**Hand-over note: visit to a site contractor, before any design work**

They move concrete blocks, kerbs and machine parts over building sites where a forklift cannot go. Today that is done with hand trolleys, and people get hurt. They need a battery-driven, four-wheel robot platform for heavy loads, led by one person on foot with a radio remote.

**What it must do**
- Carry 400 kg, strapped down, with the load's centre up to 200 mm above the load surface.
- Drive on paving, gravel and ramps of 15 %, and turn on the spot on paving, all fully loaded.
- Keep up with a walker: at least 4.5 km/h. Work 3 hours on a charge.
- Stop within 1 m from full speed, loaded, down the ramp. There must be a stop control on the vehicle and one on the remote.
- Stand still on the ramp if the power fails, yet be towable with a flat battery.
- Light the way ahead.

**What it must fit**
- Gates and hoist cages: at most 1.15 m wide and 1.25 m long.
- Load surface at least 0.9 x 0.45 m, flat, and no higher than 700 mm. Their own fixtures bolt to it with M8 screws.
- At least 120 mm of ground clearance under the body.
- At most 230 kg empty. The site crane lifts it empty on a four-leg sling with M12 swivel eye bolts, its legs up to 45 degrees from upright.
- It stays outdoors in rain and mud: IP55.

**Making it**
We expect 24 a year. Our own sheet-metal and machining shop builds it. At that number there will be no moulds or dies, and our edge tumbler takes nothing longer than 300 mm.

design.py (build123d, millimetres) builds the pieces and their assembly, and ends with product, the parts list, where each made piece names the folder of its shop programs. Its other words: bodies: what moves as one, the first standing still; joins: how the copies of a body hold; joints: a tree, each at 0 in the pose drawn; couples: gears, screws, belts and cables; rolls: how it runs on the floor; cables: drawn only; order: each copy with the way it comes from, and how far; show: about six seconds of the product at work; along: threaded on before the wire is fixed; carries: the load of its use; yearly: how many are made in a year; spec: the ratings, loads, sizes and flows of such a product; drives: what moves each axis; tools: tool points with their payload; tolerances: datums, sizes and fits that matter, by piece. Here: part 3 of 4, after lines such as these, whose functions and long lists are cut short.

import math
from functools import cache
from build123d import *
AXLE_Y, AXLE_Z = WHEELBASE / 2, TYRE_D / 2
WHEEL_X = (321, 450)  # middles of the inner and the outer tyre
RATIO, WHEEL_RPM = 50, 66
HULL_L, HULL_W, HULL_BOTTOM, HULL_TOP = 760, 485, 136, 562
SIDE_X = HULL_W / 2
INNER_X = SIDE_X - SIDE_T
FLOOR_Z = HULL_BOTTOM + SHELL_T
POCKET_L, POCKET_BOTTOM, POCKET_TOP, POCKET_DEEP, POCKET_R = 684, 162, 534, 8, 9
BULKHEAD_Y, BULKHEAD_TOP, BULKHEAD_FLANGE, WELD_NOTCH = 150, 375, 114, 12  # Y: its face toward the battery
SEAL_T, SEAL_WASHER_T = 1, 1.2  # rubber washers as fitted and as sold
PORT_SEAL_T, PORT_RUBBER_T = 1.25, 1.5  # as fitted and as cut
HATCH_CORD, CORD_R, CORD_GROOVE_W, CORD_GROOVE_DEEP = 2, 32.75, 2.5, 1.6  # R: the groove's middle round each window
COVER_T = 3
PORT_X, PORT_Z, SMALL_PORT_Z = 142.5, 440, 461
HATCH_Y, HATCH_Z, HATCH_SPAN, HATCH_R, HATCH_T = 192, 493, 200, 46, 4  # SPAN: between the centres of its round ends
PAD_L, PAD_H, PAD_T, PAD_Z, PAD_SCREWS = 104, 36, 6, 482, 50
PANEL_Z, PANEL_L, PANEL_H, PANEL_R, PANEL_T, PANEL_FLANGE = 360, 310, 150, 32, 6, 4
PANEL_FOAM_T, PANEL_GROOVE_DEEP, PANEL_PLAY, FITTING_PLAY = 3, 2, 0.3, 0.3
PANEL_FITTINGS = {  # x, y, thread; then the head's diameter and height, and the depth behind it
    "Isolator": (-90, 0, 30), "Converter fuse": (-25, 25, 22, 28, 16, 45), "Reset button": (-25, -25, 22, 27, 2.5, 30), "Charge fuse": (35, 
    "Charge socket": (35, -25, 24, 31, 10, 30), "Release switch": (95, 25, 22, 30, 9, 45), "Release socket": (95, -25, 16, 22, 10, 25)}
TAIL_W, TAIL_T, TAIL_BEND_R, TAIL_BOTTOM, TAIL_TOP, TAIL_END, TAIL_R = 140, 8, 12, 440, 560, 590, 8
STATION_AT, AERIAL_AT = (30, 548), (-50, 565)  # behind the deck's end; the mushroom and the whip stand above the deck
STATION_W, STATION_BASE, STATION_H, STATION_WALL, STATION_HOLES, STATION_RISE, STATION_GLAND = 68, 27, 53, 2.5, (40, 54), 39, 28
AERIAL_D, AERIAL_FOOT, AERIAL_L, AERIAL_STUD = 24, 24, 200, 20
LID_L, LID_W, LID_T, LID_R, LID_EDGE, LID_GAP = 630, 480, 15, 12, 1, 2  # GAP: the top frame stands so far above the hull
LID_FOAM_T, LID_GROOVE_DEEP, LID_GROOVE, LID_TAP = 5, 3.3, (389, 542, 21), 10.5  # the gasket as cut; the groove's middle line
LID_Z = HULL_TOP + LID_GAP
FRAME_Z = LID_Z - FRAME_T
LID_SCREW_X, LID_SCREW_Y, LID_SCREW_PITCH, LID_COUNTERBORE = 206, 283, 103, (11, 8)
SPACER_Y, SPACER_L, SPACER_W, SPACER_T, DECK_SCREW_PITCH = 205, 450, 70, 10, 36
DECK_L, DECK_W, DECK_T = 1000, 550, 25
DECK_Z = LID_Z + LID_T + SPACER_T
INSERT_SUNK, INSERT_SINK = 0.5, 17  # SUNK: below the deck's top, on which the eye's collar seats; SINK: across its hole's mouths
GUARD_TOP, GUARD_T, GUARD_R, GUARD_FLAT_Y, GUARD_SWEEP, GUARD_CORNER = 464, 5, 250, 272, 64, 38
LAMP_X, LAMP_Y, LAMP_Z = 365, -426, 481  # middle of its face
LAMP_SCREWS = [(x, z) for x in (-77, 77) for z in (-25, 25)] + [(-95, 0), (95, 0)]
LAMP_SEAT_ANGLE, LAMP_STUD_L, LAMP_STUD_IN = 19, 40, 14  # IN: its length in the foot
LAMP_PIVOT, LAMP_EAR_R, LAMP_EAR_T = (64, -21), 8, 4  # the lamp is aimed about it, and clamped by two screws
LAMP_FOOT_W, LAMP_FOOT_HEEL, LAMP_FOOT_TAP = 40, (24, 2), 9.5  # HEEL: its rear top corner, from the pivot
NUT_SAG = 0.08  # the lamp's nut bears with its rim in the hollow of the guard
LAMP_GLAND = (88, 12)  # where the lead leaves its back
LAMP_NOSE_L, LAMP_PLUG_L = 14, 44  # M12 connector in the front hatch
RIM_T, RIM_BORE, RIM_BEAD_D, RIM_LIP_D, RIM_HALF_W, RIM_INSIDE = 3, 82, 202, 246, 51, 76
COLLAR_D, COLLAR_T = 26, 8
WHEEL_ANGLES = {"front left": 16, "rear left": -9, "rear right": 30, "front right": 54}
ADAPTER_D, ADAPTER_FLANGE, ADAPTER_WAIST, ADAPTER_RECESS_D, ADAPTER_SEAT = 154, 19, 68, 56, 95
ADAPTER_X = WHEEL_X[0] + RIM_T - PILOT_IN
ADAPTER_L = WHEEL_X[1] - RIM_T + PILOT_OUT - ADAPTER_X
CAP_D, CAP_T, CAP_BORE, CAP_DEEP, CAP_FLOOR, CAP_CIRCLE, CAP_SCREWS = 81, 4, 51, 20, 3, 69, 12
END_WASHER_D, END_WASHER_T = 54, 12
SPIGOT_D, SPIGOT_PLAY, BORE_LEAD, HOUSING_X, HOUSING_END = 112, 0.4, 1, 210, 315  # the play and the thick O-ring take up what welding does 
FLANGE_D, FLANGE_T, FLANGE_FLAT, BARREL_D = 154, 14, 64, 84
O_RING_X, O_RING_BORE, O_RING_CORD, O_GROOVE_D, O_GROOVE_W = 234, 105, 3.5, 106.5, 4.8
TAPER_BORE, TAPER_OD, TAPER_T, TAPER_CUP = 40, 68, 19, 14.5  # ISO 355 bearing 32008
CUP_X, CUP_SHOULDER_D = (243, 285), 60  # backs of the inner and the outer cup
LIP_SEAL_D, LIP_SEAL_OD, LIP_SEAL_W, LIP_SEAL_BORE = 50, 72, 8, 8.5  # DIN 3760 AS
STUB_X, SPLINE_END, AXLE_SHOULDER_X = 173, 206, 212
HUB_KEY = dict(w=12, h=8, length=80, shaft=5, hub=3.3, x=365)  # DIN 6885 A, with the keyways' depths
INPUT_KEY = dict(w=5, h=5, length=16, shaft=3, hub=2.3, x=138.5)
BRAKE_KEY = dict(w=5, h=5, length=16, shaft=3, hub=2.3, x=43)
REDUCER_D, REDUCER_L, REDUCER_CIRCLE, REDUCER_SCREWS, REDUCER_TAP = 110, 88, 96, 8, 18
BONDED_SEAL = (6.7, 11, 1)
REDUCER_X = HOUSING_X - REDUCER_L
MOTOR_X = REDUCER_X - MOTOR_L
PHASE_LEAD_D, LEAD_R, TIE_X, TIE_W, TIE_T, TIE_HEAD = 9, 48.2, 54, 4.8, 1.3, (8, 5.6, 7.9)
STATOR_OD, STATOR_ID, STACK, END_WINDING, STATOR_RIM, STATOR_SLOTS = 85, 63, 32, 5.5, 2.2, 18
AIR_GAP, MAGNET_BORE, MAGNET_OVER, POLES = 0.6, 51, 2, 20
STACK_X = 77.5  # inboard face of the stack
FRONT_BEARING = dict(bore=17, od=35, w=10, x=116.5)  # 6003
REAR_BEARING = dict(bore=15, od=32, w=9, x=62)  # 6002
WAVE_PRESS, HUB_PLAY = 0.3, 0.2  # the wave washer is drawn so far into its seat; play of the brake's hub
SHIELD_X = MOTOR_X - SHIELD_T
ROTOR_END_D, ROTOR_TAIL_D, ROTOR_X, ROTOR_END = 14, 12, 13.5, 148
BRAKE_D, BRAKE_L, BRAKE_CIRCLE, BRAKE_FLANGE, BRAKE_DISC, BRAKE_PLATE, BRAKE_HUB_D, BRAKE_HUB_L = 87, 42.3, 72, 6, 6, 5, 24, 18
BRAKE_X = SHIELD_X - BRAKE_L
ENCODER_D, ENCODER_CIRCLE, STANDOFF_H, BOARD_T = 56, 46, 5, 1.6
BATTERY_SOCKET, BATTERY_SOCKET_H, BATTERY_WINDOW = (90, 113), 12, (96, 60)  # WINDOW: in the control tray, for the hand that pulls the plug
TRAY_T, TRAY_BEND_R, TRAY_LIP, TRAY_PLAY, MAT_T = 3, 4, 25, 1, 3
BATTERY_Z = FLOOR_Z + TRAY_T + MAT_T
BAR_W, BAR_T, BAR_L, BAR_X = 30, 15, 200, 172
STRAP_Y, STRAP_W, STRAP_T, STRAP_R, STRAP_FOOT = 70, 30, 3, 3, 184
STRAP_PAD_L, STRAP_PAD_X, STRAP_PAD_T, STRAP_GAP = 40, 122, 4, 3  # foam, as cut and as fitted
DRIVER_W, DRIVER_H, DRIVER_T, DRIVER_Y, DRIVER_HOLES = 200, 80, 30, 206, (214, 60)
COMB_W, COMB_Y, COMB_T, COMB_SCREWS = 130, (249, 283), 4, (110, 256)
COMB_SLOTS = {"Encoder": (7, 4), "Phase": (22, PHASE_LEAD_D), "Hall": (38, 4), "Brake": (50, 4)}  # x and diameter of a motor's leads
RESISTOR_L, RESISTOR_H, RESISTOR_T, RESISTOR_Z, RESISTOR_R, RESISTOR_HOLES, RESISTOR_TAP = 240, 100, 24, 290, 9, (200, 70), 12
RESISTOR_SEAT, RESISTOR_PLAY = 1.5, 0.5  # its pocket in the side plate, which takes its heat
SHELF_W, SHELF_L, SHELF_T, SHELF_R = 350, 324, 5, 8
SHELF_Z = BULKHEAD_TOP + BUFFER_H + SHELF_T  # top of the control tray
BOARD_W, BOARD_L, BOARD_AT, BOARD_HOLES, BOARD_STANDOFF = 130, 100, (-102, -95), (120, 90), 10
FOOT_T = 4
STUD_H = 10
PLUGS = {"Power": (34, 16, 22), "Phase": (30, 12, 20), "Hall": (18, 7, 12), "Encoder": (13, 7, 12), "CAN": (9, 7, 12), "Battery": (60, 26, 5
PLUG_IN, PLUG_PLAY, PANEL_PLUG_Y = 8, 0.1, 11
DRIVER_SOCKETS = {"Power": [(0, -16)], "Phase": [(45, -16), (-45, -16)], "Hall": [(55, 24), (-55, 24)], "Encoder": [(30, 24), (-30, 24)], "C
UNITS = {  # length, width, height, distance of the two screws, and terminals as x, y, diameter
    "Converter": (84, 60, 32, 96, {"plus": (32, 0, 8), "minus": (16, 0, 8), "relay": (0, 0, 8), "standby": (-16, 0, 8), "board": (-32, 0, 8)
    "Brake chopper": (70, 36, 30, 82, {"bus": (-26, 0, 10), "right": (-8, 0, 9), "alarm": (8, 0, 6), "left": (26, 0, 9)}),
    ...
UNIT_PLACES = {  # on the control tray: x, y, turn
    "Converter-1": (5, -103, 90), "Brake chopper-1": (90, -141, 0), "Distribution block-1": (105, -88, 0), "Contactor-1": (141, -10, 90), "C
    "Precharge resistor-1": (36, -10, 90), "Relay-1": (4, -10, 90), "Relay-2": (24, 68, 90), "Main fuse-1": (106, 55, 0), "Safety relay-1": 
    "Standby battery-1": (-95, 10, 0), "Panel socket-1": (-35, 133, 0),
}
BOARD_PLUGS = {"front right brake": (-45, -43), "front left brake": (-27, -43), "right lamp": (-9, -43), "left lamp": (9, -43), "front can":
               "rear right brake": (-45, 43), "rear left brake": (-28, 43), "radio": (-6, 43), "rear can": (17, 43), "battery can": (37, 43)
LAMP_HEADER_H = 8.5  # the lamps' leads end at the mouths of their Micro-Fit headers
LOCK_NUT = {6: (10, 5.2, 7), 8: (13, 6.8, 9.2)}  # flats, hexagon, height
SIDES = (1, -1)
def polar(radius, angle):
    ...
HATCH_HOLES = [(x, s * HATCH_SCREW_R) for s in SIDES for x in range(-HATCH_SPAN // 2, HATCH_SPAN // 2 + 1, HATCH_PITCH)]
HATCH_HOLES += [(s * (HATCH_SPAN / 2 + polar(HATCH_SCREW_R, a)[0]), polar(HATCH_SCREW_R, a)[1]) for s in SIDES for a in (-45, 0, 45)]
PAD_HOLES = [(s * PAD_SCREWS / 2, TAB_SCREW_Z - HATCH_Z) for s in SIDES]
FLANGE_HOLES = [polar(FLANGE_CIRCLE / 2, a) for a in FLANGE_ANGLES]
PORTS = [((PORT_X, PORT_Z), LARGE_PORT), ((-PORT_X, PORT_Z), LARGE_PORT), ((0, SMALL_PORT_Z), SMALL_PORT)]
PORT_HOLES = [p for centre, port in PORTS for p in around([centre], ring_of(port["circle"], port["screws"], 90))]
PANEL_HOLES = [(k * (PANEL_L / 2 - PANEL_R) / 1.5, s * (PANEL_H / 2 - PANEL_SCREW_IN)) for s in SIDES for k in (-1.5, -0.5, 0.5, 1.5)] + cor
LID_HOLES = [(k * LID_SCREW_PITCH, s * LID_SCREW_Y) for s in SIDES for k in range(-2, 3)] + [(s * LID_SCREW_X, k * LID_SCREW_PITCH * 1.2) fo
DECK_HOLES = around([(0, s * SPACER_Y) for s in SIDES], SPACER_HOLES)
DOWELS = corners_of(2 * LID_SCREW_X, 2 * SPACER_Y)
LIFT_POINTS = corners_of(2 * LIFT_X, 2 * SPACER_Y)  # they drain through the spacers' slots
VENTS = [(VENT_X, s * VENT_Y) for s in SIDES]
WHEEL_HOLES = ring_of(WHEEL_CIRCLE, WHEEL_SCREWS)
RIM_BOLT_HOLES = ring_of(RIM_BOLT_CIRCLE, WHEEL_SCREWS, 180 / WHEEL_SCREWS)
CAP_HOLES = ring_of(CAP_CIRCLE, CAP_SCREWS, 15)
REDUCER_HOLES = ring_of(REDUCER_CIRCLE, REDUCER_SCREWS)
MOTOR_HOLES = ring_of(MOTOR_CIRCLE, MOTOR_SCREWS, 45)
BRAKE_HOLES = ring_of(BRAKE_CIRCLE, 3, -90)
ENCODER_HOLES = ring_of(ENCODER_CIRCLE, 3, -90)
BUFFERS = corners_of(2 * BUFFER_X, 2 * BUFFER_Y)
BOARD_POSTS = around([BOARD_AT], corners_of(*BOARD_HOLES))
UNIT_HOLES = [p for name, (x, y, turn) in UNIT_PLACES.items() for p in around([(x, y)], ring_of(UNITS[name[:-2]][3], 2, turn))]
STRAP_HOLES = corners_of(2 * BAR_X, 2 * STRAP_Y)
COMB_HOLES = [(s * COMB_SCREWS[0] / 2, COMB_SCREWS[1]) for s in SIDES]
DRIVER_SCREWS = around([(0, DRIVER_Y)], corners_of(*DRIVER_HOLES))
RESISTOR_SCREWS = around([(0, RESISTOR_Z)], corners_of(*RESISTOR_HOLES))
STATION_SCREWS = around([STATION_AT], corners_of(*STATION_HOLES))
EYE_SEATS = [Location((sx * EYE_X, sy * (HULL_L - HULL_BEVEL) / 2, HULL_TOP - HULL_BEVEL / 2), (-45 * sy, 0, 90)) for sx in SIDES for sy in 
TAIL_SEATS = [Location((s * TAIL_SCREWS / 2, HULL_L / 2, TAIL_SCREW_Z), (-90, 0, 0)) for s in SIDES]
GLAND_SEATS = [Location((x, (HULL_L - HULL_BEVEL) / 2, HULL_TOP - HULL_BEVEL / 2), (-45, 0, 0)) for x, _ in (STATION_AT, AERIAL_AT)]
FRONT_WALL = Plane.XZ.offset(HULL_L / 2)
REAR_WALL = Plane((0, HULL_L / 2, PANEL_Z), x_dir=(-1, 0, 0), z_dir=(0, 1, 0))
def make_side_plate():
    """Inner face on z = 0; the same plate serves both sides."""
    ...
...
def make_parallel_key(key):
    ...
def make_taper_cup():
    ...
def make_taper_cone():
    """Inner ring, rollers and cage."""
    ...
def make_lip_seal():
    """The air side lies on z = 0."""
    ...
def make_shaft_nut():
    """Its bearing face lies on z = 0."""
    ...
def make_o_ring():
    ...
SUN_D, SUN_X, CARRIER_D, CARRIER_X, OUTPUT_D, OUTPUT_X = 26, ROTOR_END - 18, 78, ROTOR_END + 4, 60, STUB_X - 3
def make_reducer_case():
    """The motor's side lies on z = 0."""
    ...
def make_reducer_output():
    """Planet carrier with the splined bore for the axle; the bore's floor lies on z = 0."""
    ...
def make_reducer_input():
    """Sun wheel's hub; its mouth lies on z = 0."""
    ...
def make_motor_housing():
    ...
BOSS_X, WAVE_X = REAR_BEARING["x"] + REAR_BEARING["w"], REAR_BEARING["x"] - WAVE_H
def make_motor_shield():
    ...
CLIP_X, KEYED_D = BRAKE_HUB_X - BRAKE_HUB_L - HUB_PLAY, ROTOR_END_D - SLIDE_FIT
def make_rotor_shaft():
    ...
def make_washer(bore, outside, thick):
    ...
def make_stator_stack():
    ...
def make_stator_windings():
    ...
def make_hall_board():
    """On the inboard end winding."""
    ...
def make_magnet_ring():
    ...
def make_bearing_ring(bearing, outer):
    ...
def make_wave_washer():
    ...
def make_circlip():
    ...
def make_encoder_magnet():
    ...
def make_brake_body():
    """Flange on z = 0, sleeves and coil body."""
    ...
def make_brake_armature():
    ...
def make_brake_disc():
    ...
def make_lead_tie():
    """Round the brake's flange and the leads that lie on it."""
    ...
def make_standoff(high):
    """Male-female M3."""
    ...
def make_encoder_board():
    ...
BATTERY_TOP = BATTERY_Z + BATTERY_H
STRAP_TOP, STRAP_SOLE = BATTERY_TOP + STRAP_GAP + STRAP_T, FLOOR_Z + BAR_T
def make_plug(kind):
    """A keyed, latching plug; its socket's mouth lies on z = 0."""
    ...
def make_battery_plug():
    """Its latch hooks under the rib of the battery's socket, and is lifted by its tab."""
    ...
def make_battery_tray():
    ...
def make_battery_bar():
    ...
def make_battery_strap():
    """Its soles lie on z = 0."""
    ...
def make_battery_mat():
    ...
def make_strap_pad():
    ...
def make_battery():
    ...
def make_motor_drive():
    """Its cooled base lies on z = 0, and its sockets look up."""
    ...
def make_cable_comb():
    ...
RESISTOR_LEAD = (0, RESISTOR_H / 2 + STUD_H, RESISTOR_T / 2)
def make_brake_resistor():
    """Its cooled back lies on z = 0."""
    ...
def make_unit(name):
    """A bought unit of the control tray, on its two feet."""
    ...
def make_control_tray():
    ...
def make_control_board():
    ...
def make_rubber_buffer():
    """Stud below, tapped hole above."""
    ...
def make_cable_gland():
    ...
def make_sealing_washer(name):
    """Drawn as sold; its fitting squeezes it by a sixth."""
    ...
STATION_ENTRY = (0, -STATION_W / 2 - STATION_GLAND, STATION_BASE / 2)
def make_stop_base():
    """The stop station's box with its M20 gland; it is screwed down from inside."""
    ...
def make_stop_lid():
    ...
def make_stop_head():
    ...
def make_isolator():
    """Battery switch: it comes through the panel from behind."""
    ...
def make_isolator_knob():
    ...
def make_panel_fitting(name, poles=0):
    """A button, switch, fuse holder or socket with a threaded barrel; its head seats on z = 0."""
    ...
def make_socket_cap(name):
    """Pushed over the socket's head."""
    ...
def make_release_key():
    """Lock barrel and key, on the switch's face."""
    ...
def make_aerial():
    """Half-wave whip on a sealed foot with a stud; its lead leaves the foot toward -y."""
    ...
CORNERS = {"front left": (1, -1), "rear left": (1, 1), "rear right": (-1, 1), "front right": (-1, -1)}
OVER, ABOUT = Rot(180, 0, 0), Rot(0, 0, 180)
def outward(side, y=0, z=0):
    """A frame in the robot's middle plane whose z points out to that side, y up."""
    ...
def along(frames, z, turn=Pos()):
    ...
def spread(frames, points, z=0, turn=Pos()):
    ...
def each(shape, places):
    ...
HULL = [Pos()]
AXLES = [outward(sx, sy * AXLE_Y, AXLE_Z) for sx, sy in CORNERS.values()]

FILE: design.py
HUBS = [axle * Rot(0, 0, WHEEL_ANGLES[name]) for axle, name in zip(AXLES, CORNERS)]
WHEELS = [hub * Pos(0, 0, x) for hub in HUBS for x in WHEEL_X]
WHEEL_FACES = [wheel * (Pos() if k % 2 else OVER) for k, wheel in enumerate(WHEELS)]  # z and the valve point away from the adapter
BEARINGS = [axle * place for axle in AXLES for place in (Pos(0, 0, CUP_X[0]) * OVER, Pos(0, 0, CUP_X[1]))]
BRAKES = along(AXLES, SHIELD_X, Rot(0, 180, 0))
HATCHES = along([outward(sx, sy * HATCH_Y, HATCH_Z) for sx, sy in CORNERS.values()], SIDE_X)
LAMP_SOCKETS = [HATCHES[0] * Pos(-HATCH_SPAN / 2, 0, 0), HATCHES[3] * Pos(HATCH_SPAN / 2, 0, 0)]
LAMPS = [Pos(s * LAMP_X, LAMP_Y, LAMP_Z) for s in SIDES]
LAMP_SOLES, LAMP_AXES = ([lamp * place for lamp in LAMPS] for place in (LAMP_SOLE, LAMP_AXIS))
NOSE, PANEL = [FRONT_WALL.location], [REAR_WALL.location * Pos(0, 0, PANEL_FLANGE)]
SEATS = {name: PANEL[0] * Pos(x, y, 0) for name, (x, y, *_) in PANEL_FITTINGS.items()}
FITTINGS = {name: seat * Pos(0, 0, -SEAL_T if name == "Isolator" else SEAL_T) for name, seat in SEATS.items()}
M22_FITTINGS = ("Release switch", "Reset button", "Converter fuse", "Charge fuse")
STATION, AERIAL_SEAT = Pos(*STATION_AT, TAIL_TOP), Pos(*AERIAL_AT, TAIL_TOP)
END_FRAMES = [ABOUT, Pos()]  # front and rear; y points away from the battery
DRIVERS = spread(END_FRAMES, [(0, DRIVER_Y)], BULKHEAD_TOP)
FLANKS = [outward(s) for s in SIDES]
RESISTORS = spread(FLANKS, [(0, RESISTOR_Z)], INNER_X + RESISTOR_SEAT, Rot(0, 180, 0))
UNIT_SEATS = {name: Location((x, y, SHELF_Z), (0, 0, turn)) for name, (x, y, turn) in UNIT_PLACES.items()}
BOARD_Z, ENCODER_X, CAP_X, WASHER_X = SHELF_Z + BOARD_STANDOFF, BRAKE_X - STANDOFF_H - BOARD_T, ADAPTER_X + ADAPTER_L, ADAPTER_X + ADAPTER_SEAT
BEHIND_PANEL = Pos(0, 0, -PANEL_T) * OVER
SOCKETS = {kind: spread(DRIVERS, places, DRIVER_T) for kind, places in DRIVER_SOCKETS.items()}
SOCKETS |= {"Battery": [Pos(*BATTERY_SOCKET, BATTERY_TOP + BATTERY_SOCKET_H)], "Panel": [UNIT_SEATS["Panel socket-1"] * Pos(0, PANEL_PLUG_Y, UNITS["Panel socket"][2])]}

if __name__ == "__main__":
    assembly = Compound(children=[
        make_hull_shell(),  # Hull shell-1
        *each(make_side_plate(), along(FLANKS, INNER_X)),  # Side plate
        Pos(0, 0, FRAME_Z) * make_top_frame(),  # Top frame-1
        *each(make_bulkhead(), spread(END_FRAMES, [(0, BULKHEAD_Y)])),  # Bulkhead
        Pos(0, 0, FLOOR_Z) * make_battery_tray(),  # Battery tray-1
        *each(make_battery_bar(), [Pos(s * BAR_X, 0, FLOOR_Z) for s in SIDES]),  # Battery bar
        *each(make_eye_bolt(), EYE_SEATS),  # Eye bolt, thread lock
        *each(make_weld_boss(), EYE_SEATS + TAIL_SEATS),  # Weld boss
        Pos(0, 0, LID_Z + LID_GROOVE_DEEP - LID_FOAM_T) * make_lid_gasket(),  # Lid gasket-1
        *each(make_dowel(), spread(HULL, DOWELS, FRAME_Z)),  # Deck dowel
        Pos(0, 0, LID_Z) * make_lid(),  # Lid-1
        *each(make_cap_screw(6, 16), spread(HULL, LID_HOLES, LID_Z + LID_T - LID_COUNTERBORE[1])),  # Lid screw
        *each(make_sealing_washer("Vent"), spread(HULL, VENTS, LID_Z + LID_T)),  # Vent seal
        *each(make_lid_vent(), spread(HULL, VENTS, LID_Z + LID_T + SEAL_T)),  # Membrane vent
        *each(make_deck_spacer(), [Pos(0, s * SPACER_Y, LID_Z + LID_T) for s in SIDES]),  # Deck spacer
        Pos(0, 0, DECK_Z) * make_deck(),  # Deck-1
        *each(make_lifting_insert(), spread(HULL, LIFT_POINTS, DECK_Z + DECK_T - INSERT_SUNK)),  # Lifting insert, thread lock
        *each(make_countersunk_screw(65), spread(HULL, DECK_HOLES, DECK_Z + DECK_T)),  # Deck screw, thread lock
        *each(make_hatch_seal(), along(HATCHES, HATCH_CORD / 2 - CORD_GROOVE_DEEP)),  # Hatch seal
        HATCHES[0] * make_left_front_hatch(),  # Left front hatch-1
        *each(make_hatch(), HATCHES[1:3]),  # Rear hatch
        HATCHES[3] * make_right_front_hatch(),  # Right front hatch-1
        *each(make_cap_screw(4, 10), spread(HATCHES, HATCH_HOLES, HATCH_T)),  # Hatch screw, thread lock
        *each(make_sealing_washer("Gland"), along(LAMP_SOCKETS, HATCH_T)),  # Lamp socket seal
        *each(make_lamp_socket(), along(LAMP_SOCKETS, HATCH_T + SEAL_T)),  # Lamp socket
        *each(make_nut(12, 15, 2.8), along(LAMP_SOCKETS, 0, OVER)),  # Lamp socket nut
        *each(make_lamp_plug(), along(LAMP_SOCKETS, HATCH_T + SEAL_T)),  # Lamp plug
        *each(make_large_port_gasket(), spread(NOSE, [centre for centre, _ in PORTS[:2]])),  # Large port gasket
        *each(make_large_port_cover(), spread(NOSE, [centre for centre, _ in PORTS[:2]], PORT_SEAL_T)),  # Large port cover
        NOSE[0] * Pos(0, SMALL_PORT_Z, 0) * make_small_port_gasket(),  # Small port gasket-1
        NOSE[0] * Pos(0, SMALL_PORT_Z, PORT_SEAL_T) * make_small_port_cover(),  # Small port cover-1
        *each(make_button_screw(10), spread(NOSE, PORT_HOLES, PORT_SEAL_T + COVER_T) + spread(PANEL, PANEL_HOLES)),  # Cover screw, thread lock
        REAR_WALL.location * Pos(0, 0, PANEL_GROOVE_DEEP - PANEL_FOAM_T) * make_panel_gasket(),  # Panel gasket-1
        REAR_WALL.location * make_rear_panel(),  # Rear panel-1
        FITTINGS["Isolator"] * make_isolator(),  # Isolator switch-1
        SEATS["Isolator"] * make_nut(30, 36, 6),  # Isolator nut-1
        FITTINGS["Isolator"] * make_isolator_knob(),  # Isolator knob-1
        SEATS["Isolator"] * BEHIND_PANEL * make_sealing_washer("Isolator"),  # Isolator seal-1
        FITTINGS["Charge socket"] * make_panel_fitting("Charge socket", 3),  # Charge socket-1
        FITTINGS["Charge socket"] * make_socket_cap("Charge socket"),  # Charge socket cap-1
        SEATS["Charge socket"] * BEHIND_PANEL * make_nut(24, 28, 4),  # Charge socket nut-1
        SEATS["Charge socket"] * make_sealing_washer("Charge socket"),  # Charge socket seal-1
        FITTINGS["Release socket"] * make_panel_fitting("Release socket", 2),  # Release socket-1
        FITTINGS["Release socket"] * make_socket_cap("Release socket"),  # Release socket cap-1
        SEATS["Release socket"] * BEHIND_PANEL * make_nut(16, 19, 3),  # Release socket nut-1
        SEATS["Release socket"] * make_sealing_washer("Release socket"),  # Release socket seal-1
        FITTINGS["Release switch"] * make_panel_fitting("Release switch"),  # Brake release switch-1
        FITTINGS["Release switch"] * make_release_key(),  # Brake release key-1
        FITTINGS["Reset button"] * make_panel_fitting("Reset button"),  # Reset button-1
        FITTINGS["Converter fuse"] * make_panel_fitting("Converter fuse"),  # Converter fuse-1
        FITTINGS["Charge fuse"] * make_panel_fitting("Charge fuse"),  # Charge fuse-1
        *each(make_nut(22, 25, 3), [SEATS[name] * BEHIND_PANEL for name in M22_FITTINGS]),  # Fitting nut
        *each(make_sealing_washer("Fitting"), [SEATS[name] for name in M22_FITTINGS]),  # Fitting seal
        make_tail_bracket(),  # Tail bracket-1
        *each(make_cap_screw(8, 20), along(TAIL_SEATS, TAIL_T)),  # Tail screw, thread lock
        STATION * make_stop_base(),  # Emergency stop button box-1
        STATION * make_stop_lid(),  # Emergency stop button lid-1
        STATION * make_stop_head(),  # Emergency stop button head-1
        *each(make_cap_screw(4, 10), spread(HULL, STATION_SCREWS, TAIL_TOP + STATION_WALL)),  # Station screw, nylon patch
        AERIAL_SEAT * make_aerial(),  # Aerial-1
        AERIAL_SEAT * Pos(0, 0, -TAIL_T) * OVER * make_nut(8, *LOCK_NUT[8]),  # Aerial nut-1
        *each(make_sealing_washer("Gland"), GLAND_SEATS),  # Gland seal
        *each(make_cable_gland(), along(GLAND_SEATS, SEAL_T)),  # Cable gland
        *each(make_mudguard(), [Pos(), ABOUT]),  # Mudguard
        *each(make_cap_screw(8, 20), spread(HATCHES, PAD_HOLES, HATCH_T + PAD_T + GUARD_T)),  # Mudguard screw, thread lock
        *each(make_lamp_housing(), LAMPS),  # Lamp housing
        *each(make_lamp_reflector(), LAMPS),  # Lamp reflector
        *each(make_lamp_lens(), LAMPS),  # Lamp lens
        *each(make_button_screw(8), spread([lamp * Plane.XZ.location for lamp in LAMPS], LAMP_SCREWS)),  # Bezel screw
        *each(make_lamp_foot(), LAMP_AXES),  # Lamp foot
        *each(make_cap_screw(5, 12), along([axis * turn for axis in LAMP_AXES for turn in (Pos(), OVER)], LAMP_FOOT_W / 2 + LAMP_EAR_T)),  # Lamp pivot screw, thread lock
        *each(make_lamp_stud(), along(LAMP_SOLES, LAMP_STUD_IN)),  # Lamp stud, thread lock
        *each(make_nut(8, *LOCK_NUT[8]), along(LAMP_SOLES, -GUARD_T - NUT_SAG, OVER)),  # Lamp nut
        *each(make_bearing_housing(), along(AXLES, HOUSING_X)),  # Bearing housing
        *each(make_o_ring(), along(AXLES, O_RING_X)),  # Housing O-ring
        *each(make_cap_screw(10, 30), spread(AXLES, FLANGE_HOLES, SIDE_X + FLANGE_T)),  # Housing screw, thread lock
        *each(make_taper_cup(), BEARINGS),  # Wheel bearing cup
        *each(make_taper_cone(), BEARINGS),  # Wheel bearing cone
        *each(make_lip_seal(), along(AXLES, SEAL_X + LIP_SEAL_W, OVER)),  # Shaft seal
        *each(make_axle(), along(HUBS, STUB_X)),  # Axle
        *each(make_shaft_nut(), along(HUBS, NUT_FACE, OVER)),  # Axle lock nut
        *each(make_bearing_spacer(), along(HUBS, CUP_X[0])),  # Bearing spacer
        *each(make_parallel_key(HUB_KEY), [hub * key_seat(HUB_KEY, TAPER_BORE).location for hub in HUBS]),  # Hub key
        *each(make_reducer_case(), along(AXLES, REDUCER_X)),  # Reducer case
        *each(make_reducer_output(), along(HUBS, STUB_X - 1)),  # Reducer output
        *each(make_reducer_input(), along(AXLES, SUN_X)),  # Reducer input
        *each(make_washer(*BONDED_SEAL), spread(AXLES, REDUCER_HOLES, SIDE_X + FLANGE_T)),  # Bonded seal
        *each(make_cap_screw(6, 60), spread(AXLES, REDUCER_HOLES, SIDE_X + FLANGE_T + BONDED_SEAL[2])),  # Reducer screw
        *each(make_motor_housing(), along(AXLES, MOTOR_X)),  # Motor housing
        *each(make_motor_shield(), along(AXLES, SHIELD_X)),  # Motor shield
        *each(make_cap_screw(5, 80), spread(AXLES, MOTOR_HOLES, SHIELD_X, OVER)),  # Motor screw
        *each(make_stator_stack(), along(AXLES, STACK_X)),  # Motor stator
        *each(make_stator_windings(), along(AXLES, STACK_X)),  # Motor windings
        *each(make_hall_board(), along(AXLES, STACK_X)),  # Motor Hall sensors
        *each(make_magnet_ring(), along(AXLES, STACK_X)),  # Motor rotor
        *each(make_rotor_shaft(), along(AXLES, ROTOR_X)),  # Rotor shaft
        *each(make_bearing_ring(FRONT_BEARING, True), along(AXLES, FRONT_BEARING["x"])),  # Front bearing outer ring
        *each(make_bearing_ring(FRONT_BEARING, False), along(AXLES, FRONT_BEARING["x"])),  # Front bearing inner ring
        *each(make_bearing_ring(REAR_BEARING, True), along(AXLES, REAR_BEARING["x"])),  # Rear bearing outer ring
        *each(make_bearing_ring(REAR_BEARING, False), along(AXLES, REAR_BEARING["x"])),  # Rear bearing inner ring
        *each(make_wave_washer(), along(AXLES, WAVE_X - WAVE_PRESS)),  # Wave washer
        *each(make_parallel_key(INPUT_KEY), [axle * key_seat(key, ROTOR_END_D).location for axle in AXLES for key in (INPUT_KEY, BRAKE_KEY)]),  # Rotor key
        *each(make_brake_body(), BRAKES),  # Brake body
        *each(make_brake_armature(), BRAKES),  # Brake armature
        *each(make_brake_disc(), along(BRAKES, 0, ABOUT)),  # Brake disc
        *each(make_cap_screw(4, 50), spread(BRAKES, BRAKE_HOLES, BRAKE_L)),  # Brake screw, thread lock
        *each(make_lead_tie(), along(AXLES, TIE_X)),  # Lead tie
        *each(make_circlip(), along(AXLES, CLIP_X - 1)),  # Circlip
        *each(make_encoder_magnet(), along(AXLES, ROTOR_X)),  # Encoder magnet
        *each(make_standoff(STANDOFF_H), spread(BRAKES, ENCODER_HOLES, BRAKE_L)),  # Encoder standoff
        *each(make_encoder_board(), along(AXLES, ENCODER_X)),  # Encoder board
        *each(make_cap_screw(3, 5), spread(AXLES, ENCODER_HOLES, ENCODER_X, OVER)),  # Encoder screw, thread lock
        *each(make_wheel_adapter(), along(HUBS, ADAPTER_X)),  # Wheel adapter
        *each(make_end_washer(), along(HUBS, WASHER_X)),  # End washer
        *each(make_hexagon_bolt(35), along(HUBS, WASHER_X + END_WASHER_T)),  # Axle bolt, thread lock
        *each(make_hub_cap(), along(HUBS, CAP_X)),  # Hub cap
        *each(make_cap_screw(5, 12), spread(HUBS, CAP_HOLES, CAP_X + CAP_T)),  # Hub cap screw, thread lock
        *each(make_tyre(), WHEELS),  # Tyre
        *each(make_inner_tube(), WHEEL_FACES),  # Inner tube
        *each(make_valve_rim_half(), WHEEL_FACES),  # Valve rim half
        *each(make_rim_half(), along(WHEEL_FACES, 0, OVER)),  # Rim half
        *each(make_cap_screw(6, 16), spread(WHEEL_FACES, RIM_BOLT_HOLES, -RIM_T, OVER)),  # Rim bolt
        *each(make_nut(6, *LOCK_NUT[6]), spread(WHEEL_FACES, RIM_BOLT_HOLES, RIM_T)),  # Rim nut
        *each(make_wheel_collar(), spread(WHEEL_FACES, WHEEL_HOLES, RIM_T)),  # Wheel collar
        *each(make_cap_screw(12, 30), spread(WHEEL_FACES, WHEEL_HOLES, RIM_T + COLLAR_T)),  # Wheel screw, thread lock
        Pos(0, 0, FLOOR_Z + TRAY_T) * make_battery_mat(),  # Battery mat-1
        Pos(0, 0, BATTERY_Z) * make_battery(),  # Battery-1
        *each(make_strap_pad(), spread(HULL, [(sx * STRAP_PAD_X, s * STRAP_Y) for s in SIDES for sx in SIDES], BATTERY_TOP + STRAP_GAP - STRAP_PAD_T)),  # Strap pad
        *each(make_battery_strap(), [Pos(0, s * STRAP_Y, STRAP_SOLE) for s in SIDES]),  # Battery strap
        *each(make_cap_screw(6, 12), spread(HULL, STRAP_HOLES, STRAP_SOLE + STRAP_T)),  # Strap screw, thread lock
        *each(make_motor_drive(), DRIVERS),  # Motor drive
        *each(make_cap_screw(4, 10), spread(END_FRAMES, DRIVER_SCREWS, BULKHEAD_TOP + FOOT_T)),  # Drive screw, thread lock
        *each(make_plug("Power"), SOCKETS["Power"]),  # Power plug
        *each(make_plug("Phase"), SOCKETS["Phase"]),  # Phase plug
        *each(make_plug("Hall"), SOCKETS["Hall"]),  # Hall plug
        *each(make_plug("Encoder"), SOCKETS["Encoder"]),  # Encoder plug
        *each(make_plug("CAN"), SOCKETS["CAN"]),  # CAN plug
        *each(make_battery_plug(), SOCKETS["Battery"]),  # Battery plug
        *each(make_plug("Panel"), SOCKETS["Panel"]),  # Panel plug
        *each(make_cable_comb(), along(END_FRAMES, BULKHEAD_TOP)),  # Cable comb
        *each(make_cap_screw(4, 10), spread(END_FRAMES, COMB_HOLES, BULKHEAD_TOP + COMB_T)),  # Comb screw, thread lock
        *each(make_brake_resistor(), RESISTORS),  # Brake resistor
        *each(make_washer(*BONDED_SEAL), spread(FLANKS, RESISTOR_SCREWS, SIDE_X - POCKET_DEEP)),  # Resistor seal
        *each(make_cap_screw(6, 20), spread(FLANKS, RESISTOR_SCREWS, SIDE_X - POCKET_DEEP + BONDED_SEAL[2])),  # Resistor screw, thread lock
        *each(make_rubber_buffer(), spread(HULL, BUFFERS, BULKHEAD_TOP)),  # Rubber buffer, thread lock
        Pos(0, 0, SHELF_Z - SHELF_T) * make_control_tray(),  # Control tray-1
        *each(make_cap_screw(6, 10), spread(HULL, BUFFERS, SHELF_Z)),  # Tray screw, thread lock
        UNIT_SEATS["Converter-1"] * make_unit("Converter"),  # Converter-1
        UNIT_SEATS["Brake chopper-1"] * make_unit("Brake chopper"),  # Brake chopper-1
        UNIT_SEATS["Distribution block-1"] * make_unit("Distribution block"),  # Distribution block-1
        *each(make_unit("Contactor"), [UNIT_SEATS["Contactor-1"], UNIT_SEATS["Contactor-2"]]),  # Contactor
        UNIT_SEATS["Precharge resistor-1"] * make_unit("Precharge resistor"),  # Precharge resistor-1
        UNIT_SEATS["Main fuse-1"] * make_unit("Main fuse"),  # Main fuse-1
        *each(make_unit("Relay"), [UNIT_SEATS["Relay-1"], UNIT_SEATS["Relay-2"]]),  # Relay
        UNIT_SEATS["Standby battery-1"] * make_unit("Standby battery"),  # Standby battery-1
        UNIT_SEATS["Panel socket-1"] * make_unit("Panel socket"),  # Panel socket-1
        UNIT_SEATS["Safety relay-1"] * make_unit("Safety relay"),  # Safety relay-1
        UNIT_SEATS["Radio receiver-1"] * make_unit("Radio receiver"),  # Radio receiver-1
        *each(make_cap_screw(4, 10), spread(HULL, UNIT_HOLES, SHELF_Z + FOOT_T)),  # Unit screw
        *each(make_standoff(BOARD_STANDOFF), spread(HULL, BOARD_POSTS, SHELF_Z)),  # Board standoff
        Pos(*BOARD_AT, BOARD_Z) * make_control_board(),  # Control board-1
        *each(make_cap_screw(3, 6), spread(HULL, BOARD_POSTS, BOARD_Z + BOARD_T)),  # Board screw, thread lock
    ])


# ---------------------------------------------------------------- Harness
def spot(place, x=0, y=0, z=0):
    return (place * Pos(x, y, z)).position


def terminal(copy, name):
    *_, high, _, terminals = UNITS[copy[:-2]]
    return spot(UNIT_SEATS[copy], *terminals[name][:2], high + STUD_H)


def plug_back(kind, n=0, x=0):
    """Where a lead leaves the n-th plug of that kind."""
    return spot(SOCKETS[kind][n], x, 0, PLUGS[kind][2])

def fitting_back(name, x=0):
    return spot(FITTINGS[name], x, 0, -PANEL_T - 36 - STUD_H if name == "Isolator" else -PANEL_FITTINGS[name][5])


def plug(name):
    return spot(Pos(*BOARD_AT, BOARD_Z + BOARD_T), *BOARD_PLUGS[name])


def lifted(point, z):
    return Vector(point.X, point.Y, z)


def lead(d, colour, *corners):
    """A cable from corner to corner, each bend as wide as its two runs allow, up to five diameters."""
    points = [Vector(p) for p in corners]
    runs = [b - a for a, b in zip(points, points[1:])]
    need = [0, *(max(2, 5 * d * math.tan(math.radians(a.get_angle(b) / 2))) for a, b in zip(runs, runs[1:])), 0]
    share = [min(1, (run.length - 1) / (need[k] + need[k + 1])) for k, run in enumerate(runs)]
    through = [(points[0], runs[0])]
    for k, corner in enumerate(points[1:-1]):
        back = need[k + 1] * min(share[k], share[k + 1])
        through += [(corner - runs[k].normalized() * back, runs[k]), (corner + runs[k + 1].normalized() * back, runs[k + 1])]
    through.append((points[-1], runs[-1]))
    return {"d": d, "finish": f"{colour} rubber", "through": [["frame", [round(v, 1) for v in p], [round(v, 3) for v in way.normalized()]] for p, way in through]}


def arch(d, colour, a, b, z):
    return lead(d, colour, a, lifted(a, z), lifted(b, z), b)


def from_wall(d, colour, a, y, b, z):
    """From a terminal that looks along y, up at that y, and down to one on the control tray."""
    return lead(d, colour, a, (a.X, y, a.Z), (a.X, y, z), lifted(b, z), b)


def up_the_comb(kind, colour, start, goal, z):
    """A motor's lead: from its first points up through its keyhole, and over to its plug."""
    foot, (x, d) = Vector(start[-1]), COMB_SLOTS[kind]
    hole = Vector(math.copysign(x, foot.X), math.copysign(AXLE_Y, foot.Y), z)
    shift = [lifted(foot, BULKHEAD_TOP - 90), lifted(hole, BULKHEAD_TOP - 40)] if (lifted(foot, z) - hole).length > 0.1 else []
    return lead(d, colour, *start, *shift, hole, lifted(goal, z), goal)


def along_wall(d, colour, a, y, b):
    """Between two terminals that look along y."""
    return lead(d, colour, a, (a.X, y, a.Z), (b.X, y, b.Z), b)


BLOCK, FIRST, SECOND, FUSE, SAFETY, RADIO = "Distribution block-1", "Contactor-1", "Contactor-2", "Main fuse-1", "Safety relay-1", "Radio receiver-1"
PRECHARGE, CHARGER, CHOPPER, STANDBY, CONVERTER, INLET = "Relay-1", "Relay-2", "Brake chopper-1", "Standby battery-1", "Converter-1", "Panel socket-1"
RISER_Y, TAIL_LEAD_Z = 298, 516
ENDS = {"front": -1, "rear": 1}
BUS_Z = {"front plus": 474, "front minus": 484, "rear plus": 530, "rear minus": 520}
BRAKE_LEAD_Z = {"front left": 496, "rear left": 540, "rear right": 534, "front right": 460}

# Rail 51.2 V, 150 A: battery (its own fuse, keyed plug) > main fuse > isolator > two contactors > distribution block (25 mm2) > two drives (16 mm2) and the chopper.
#   Precharge: Relay-1 and its resistor bridge the second contactor for the first second after a reset; at a stop all three open.
#   Chopper: it opens at 57 V, under the pack's limit of 58.4 V and the 60 V of isolator and panel plug, into two resistors on the side plates: 1 kW for good, 5 kW at a stop.
#   Charging: socket > 30 A fuse > Relay-2 > main fuse (4 mm2). The charger's plug bridges the third pole to minus, which pulls the relay in; otherwise the socket is dead.
# Rail 24 V, 10 A: isolator > 10 A fuse > converter > safety relay (coils), standby battery and control board (two lamps of 0.9 A, four brakes of 0.83 A).
# Rails 5 V and 3.3 V, 1 A: made on the control board for controller, inertial sensor, CAN and the radio receiver. Each drive feeds its Hall sensors and encoders with 5 V.
# Each motor (26 A, 55 A at peak): one channel of the drive on its bulkhead, by a phase cable (3 x 4 mm2), a cable for Hall sensors and thermistor, and an encoder cable.
# Each brake: a switched output of the control board with a 30 V clamp; their supply passes a contact of the safety relay. Each lamp: an output of the board, by its socket in the hatch.
#   Release for towing: standby battery or the outside 24 V socket > both poles of the key switch > diodes on the board > all four coils, with everything else dead.
# Stop loop (two channels): stop button, the radio's stop contact, key switch, Relay-2's mirror contact (no driving on the charger) and the resistors' thermal switches.
#   Stop category 1: on the safety relay's instant contact the control board has the drives brake with 120 N m a wheel, which keeps the loaded robot on all its wheels.
#   After 1 s the relay's timed contacts drop both contactors, Relay-1 and the brakes' supply. It resets only if the mirror contacts of these three, in series, show them open.
# CAN: control board > both drives and the battery's management.
# On the control board, brakes, lamps, supply and brake release each have a plug series of their own: no swapped lead can feed a brake past the safety relay.
# Battery, drives, gearmotors, lamps and rear panel part from the tray at keyed plugs. Each cable is drawn on its own, without lugs and lacing
HARNESS = [
    arch(10, "red", plug_back("Battery", x=-18), terminal(FUSE, "in"), 470),
    arch(10, "black", plug_back("Battery", x=18), terminal(BLOCK, "minus"), 530),
    arch(5, "violet", plug_back("Battery"), plug("battery can"), 496),
    arch(10, "red", terminal(FUSE, "out"), terminal(INLET, "battery"), 482),
    arch(10, "red", terminal(INLET, "switched"), terminal(FIRST, "in"), 506),
    arch(10, "red", terminal(FIRST, "out"), terminal(SECOND, "in"), 510),
    arch(10, "red", terminal(SECOND, "out"), terminal(BLOCK, "plus"), 506),
    arch(3, "red", terminal(SECOND, "in"), terminal(PRECHARGE, "in"), 486),
    arch(3, "red", terminal(PRECHARGE, "out"), terminal("Precharge resistor-1", "in"), 462),
    arch(3, "red", terminal("Precharge resistor-1", "out"), terminal(SECOND, "out"), 486),
    arch(8, "grey", terminal(BLOCK, "chopper"), terminal(CHOPPER, "bus"), 472),
    arch(5, "red", terminal(INLET, "charge plus"), terminal(CHARGER, "in"), 466),
    arch(5, "red", terminal(CHARGER, "out"), terminal(FUSE, "out") - (0, 5, 0), 466),
    arch(5, "black", terminal(INLET, "charge minus"), terminal(BLOCK, "charge"), 492),
    arch(3, "grey", terminal(INLET, "pilot"), terminal(CHARGER, "coil"), 488),
    arch(3, "grey", terminal(STANDBY, "relay"), terminal(CHARGER, "coil") - (0, 2, 0), 494),
    arch(4, "red", terminal(INLET, "converter"), terminal(CONVERTER, "plus"), 498),
    arch(4, "black", terminal(BLOCK, "converter"), terminal(CONVERTER, "minus"), 462),
    arch(6, "grey", terminal(CONVERTER, "board"), plug("supply"), 466),
    arch(5, "grey", terminal(CONVERTER, "relay"), terminal(SAFETY, "supply"), 504),
    arch(5, "grey", terminal(CONVERTER, "standby"), terminal(STANDBY, "converter"), 478),
    arch(7, "grey", terminal(STANDBY, "panel"), terminal(INLET, "standby"), 512),
    arch(5, "grey", terminal(INLET, "release"), plug("release"), 502),
    arch(5, "yellow", terminal(INLET, "safety"), terminal(SAFETY, "panel") - (0, 1, 0), 500),
    arch(4, "yellow", terminal(SAFETY, "first"), terminal(FIRST, "coil"), 522),
    arch(4, "yellow", terminal(SAFETY, "second"), terminal(SECOND, "coil"), 500),
    arch(4, "yellow", terminal(SAFETY, "precharge"), terminal(PRECHARGE, "coil"), 508),
    arch(4, "yellow", terminal(SAFETY, "feedback"), terminal(PRECHARGE, "mirror"), 496),
    arch(4, "yellow", terminal(PRECHARGE, "mirror") - (0, 2, 0), terminal(SECOND, "mirror"), 494),
    arch(4, "yellow", terminal(SECOND, "mirror") + (2, 0, 0), terminal(FIRST, "mirror"), 486),
    arch(4, "yellow", terminal(SAFETY, "charge"), terminal(CHARGER, "mirror"), 514),
    arch(4, "yellow", terminal(SAFETY, "chopper"), terminal(CHOPPER, "alarm"), 516),
    arch(4, "yellow", terminal(SAFETY, "radio"), terminal(RADIO, "stop"), 498),
    arch(6, "yellow", terminal(SAFETY, "board"), plug("safety"), 524),
    arch(4, "grey", terminal(RADIO, "board"), plug("radio"), 472),
    along_wall(4, "red", fitting_back("Isolator", -13) + (0, 0, 5), RISER_Y + 14, fitting_back("Converter fuse", -5)),
    along_wall(5, "red", fitting_back("Charge socket", -6), RISER_Y + 22, fitting_back("Charge fuse", -5)),
]
PANEL_LEADS = (  # fitting, its terminal's x, diameter, colour, place on the plug, height
    ("Isolator", -13, 10, "red", 42, 500), ("Isolator", 13, 10, "red", 27, 512), ("Converter fuse", 5, 4, "red", 12, 470), ("Reset button", 0, 4, "grey", 4, 476), ("Charge fuse", 5, 5, "red", -5, 470),
    ("Charge socket", 0, 5, "black", -14, 478), ("Charge socket", 6, 3, "grey", -22, 484), ("Release switch", 0, 7, "yellow", -32, 478), ("Release socket", 0, 5, "grey", -43, 488))
HARNESS += [from_wall(d, colour, fitting_back(name, x), RISER_Y - 10 * (PANEL_FITTINGS[name][1] < 0), plug_back("Panel", x=at), z) for name, x, d, colour, at, z in PANEL_LEADS]
for seat, start, goal, colour in zip(GLAND_SEATS, (spot(STATION, *STATION_ENTRY), spot(AERIAL_SEAT, 0, -AERIAL_D, STATION_ENTRY[2])), (terminal(SAFETY, "stop"), terminal(RADIO, "aerial")), ("yellow", "black")):
    above, below = (spot(seat, z=(z - seat.position.Z) * math.sqrt(2)) for z in (start.Z, TAIL_LEAD_Z))
    HARNESS.append(lead(5, colour, start, above, below, (below.X, RISER_Y - 20, TAIL_LEAD_Z), lifted(goal, TAIL_LEAD_Z), goal))
HARNESS += [arch(7, "white", spot(resistor, *RESISTOR_LEAD), terminal(CHOPPER, side), z) for resistor, side, z in zip(RESISTORS, ("left", "right"), (480, 540))]
for k, end in enumerate(ENDS):
    HARNESS += [arch(8, colour, plug_back("Power", k, x), terminal(BLOCK, f"{end} {pole}"), BUS_Z[f"{end} {pole}"]) for pole, colour, x in (("plus", "red", -8), ("minus", "black", 8))]
    HARNESS.append(arch(5, "violet", plug_back("CAN", k), plug(f"{end} can"), 450 if end == "front" else 508))
for name, (sx, sy) in CORNERS.items():
    channel = 2 * (sy > 0) + (sx * sy < 0)
    for kind, colour, aside, high, z in (("Phase", "orange", 0, LEAD_R, 464), ("Hall", "grey", -7.5, LEAD_R - 2.7, 436)):
        y = sy * (AXLE_Y + aside)
        start = [(sx * (STACK_X - 4), y, AXLE_Z + STATOR_OD / 2 - STATOR_RIM), *[(sx * x, y, AXLE_Z + high) for x in (SHIELD_X + 4, COMB_SLOTS[kind][0])]]
        HARNESS.append(up_the_comb(kind, colour, start, plug_back(kind, channel), z))
    HARNESS.append(up_the_comb("Encoder", "grey", [(sx * COMB_SLOTS["Encoder"][0], sy * AXLE_Y, AXLE_Z + ENCODER_D / 2 - 1)], plug_back("Encoder", channel), 436))
    y, z = polar(BRAKE_D / 2, 63)
    HARNESS.append(up_the_comb("Brake", "grey", [(sx * (BRAKE_X + 14), sy * (AXLE_Y + y), AXLE_Z + z)], plug(f"{name} brake"), BRAKE_LEAD_Z[name]))
for side, lamp, socket in zip(("left", "right"), LAMPS, LAMP_SOCKETS):
    start, outside, inside, goal = spot(lamp, 0, *LAMP_GLAND), spot(socket, z=HATCH_T + SEAL_T + LAMP_PLUG_L), spot(socket, z=HATCH_T + SEAL_T - 10), plug(f"{side} lamp") + (0, 0, LAMP_HEADER_H)
    HARNESS += [lead(5, "black", start, (start.X, outside.Y, outside.Z), outside), lead(5, "black", inside, (goal.X, inside.Y, inside.Z), lifted(goal, inside.Z), goal)]


# ---------------------------------------------------------------- The product
def copies(piece, count, k=0):
    """The k-th set of that many copies."""
    return [f"{piece}-{k * count + n + 1}" for n in range(count)]


def at_corner(k, *pieces):
    """A corner's copies; a piece of which it has several stands as (piece, count)."""
    return [name for piece in pieces for name in copies(*(piece if isinstance(piece, tuple) else (piece, 1)), k)]


def made(name, material, finish):
    return {name: {"folder": name.lower().replace(" ", "_"), "material": material, "finish": finish}}


def bought(name, what, finish, grams=None, material=None, **more):
    return {name: {"bought": what, "finish": finish, **({"grams": grams} if grams else {}), **({"material": material} if material else {}), **more}}


def thread(male, d, pitch, z0, z1, at=(0, 0), frame=Pos()):
    start, end = ([round(v, 3) for v in spot(frame, *at, z)] for z in (z0, z1))
    return {"male": male, "d": d, "pitch": pitch, "from": start, "to": end}


def held(d, z, size):
    """A seat's band about its size as drawn."""
    return {"at": [0, d / 2, z], "size": size}


def put(names, way, travel):
    return {"put": [names] if isinstance(names, str) else names, "from": [round(v, 4) for v in way], "travel": travel}


def reach_in(names, *moves):
    """Put in through the top opening: the moves lead from its place to where it can be lifted out."""
    return {"put": [names] if isinstance(names, str) else names, "path": [[round(v, 3) for v in move] for move in (*moves, (0, 0, HULL_TOP - FLOOR_Z))]}


BLUE, BLACK, STEEL, RUBBER = "#1238a8 paint", "#17171b paint", "stainless steel", "black rubber"
PLATE, SHEET = "aluminium 6061-T6", "aluminium 5052-H32"
MOTOR = f"frameless brushless motor {STATOR_OD} x {STACK}, bore {MAGNET_BORE}, 48 V, 1100 W, 3.2 N m at 3300 rpm, 7 N m peak, Hall sensors and thermistor"
REDUCER = f"planetary reducer {REDUCER_D} mm, two stages, {RATIO} to 1, 160 N m rated, 320 N m peak, keyed hollow input, hollow output with spline ISO 14, 6 x 28 x 34"
BRAKE = "spring-applied brake 4 N m, 24 V, bore 14, 87 x 42.3, flange"
TAPER = "taper roller bearing 32008, 40 x 68 x 19"
TYRE = "pneumatic tyre 4.00-8 with inner tube, lug tread, 410 x 110, 350 kg"
LAMP = "LED lamp bar 24 V 20 W, four lenses, IP67, with two ears for a swivel foot"
STOP = "emergency stop station 68 x 68, 40 mm mushroom head, two NC contacts, IP65, with M20 gland"
ISOLATOR = "battery isolator switch 60 V 200 A, IP67"
CHARGE, RELEASE = "charge socket M24, 3 poles, 60 V 30 A, IP67, with cap", "supply socket M16, 2 poles, keyed, 24 V 10 A, IP67, with cap"
KEY_SWITCH = "key switch for a 22 mm hole, two positions, 2 NO + 1 NC, 24 V 10 A, IP65"
LAMP_CONNECTOR, PANEL_CONNECTOR = "M12 connector pair, 2 poles, keyed, 4 A, IP67", "keyed, latching connector pair, 2 x 150 A, 4 x 30 A and 12 signal poles, 60 V"
BATTERY = "lithium iron phosphate battery 51.2 V 40 Ah, 2048 Wh, with management board, protection, fuse, thermistors, key lug and touch-proof keyed plug for power and CAN"
DRIVE = "dual-channel brushless servo drive 80 V, 2 x 30 A, 2 x 60 A peak, CAN, Hall, thermistor and encoder inputs, with its keyed plugs"

PIECES = {}
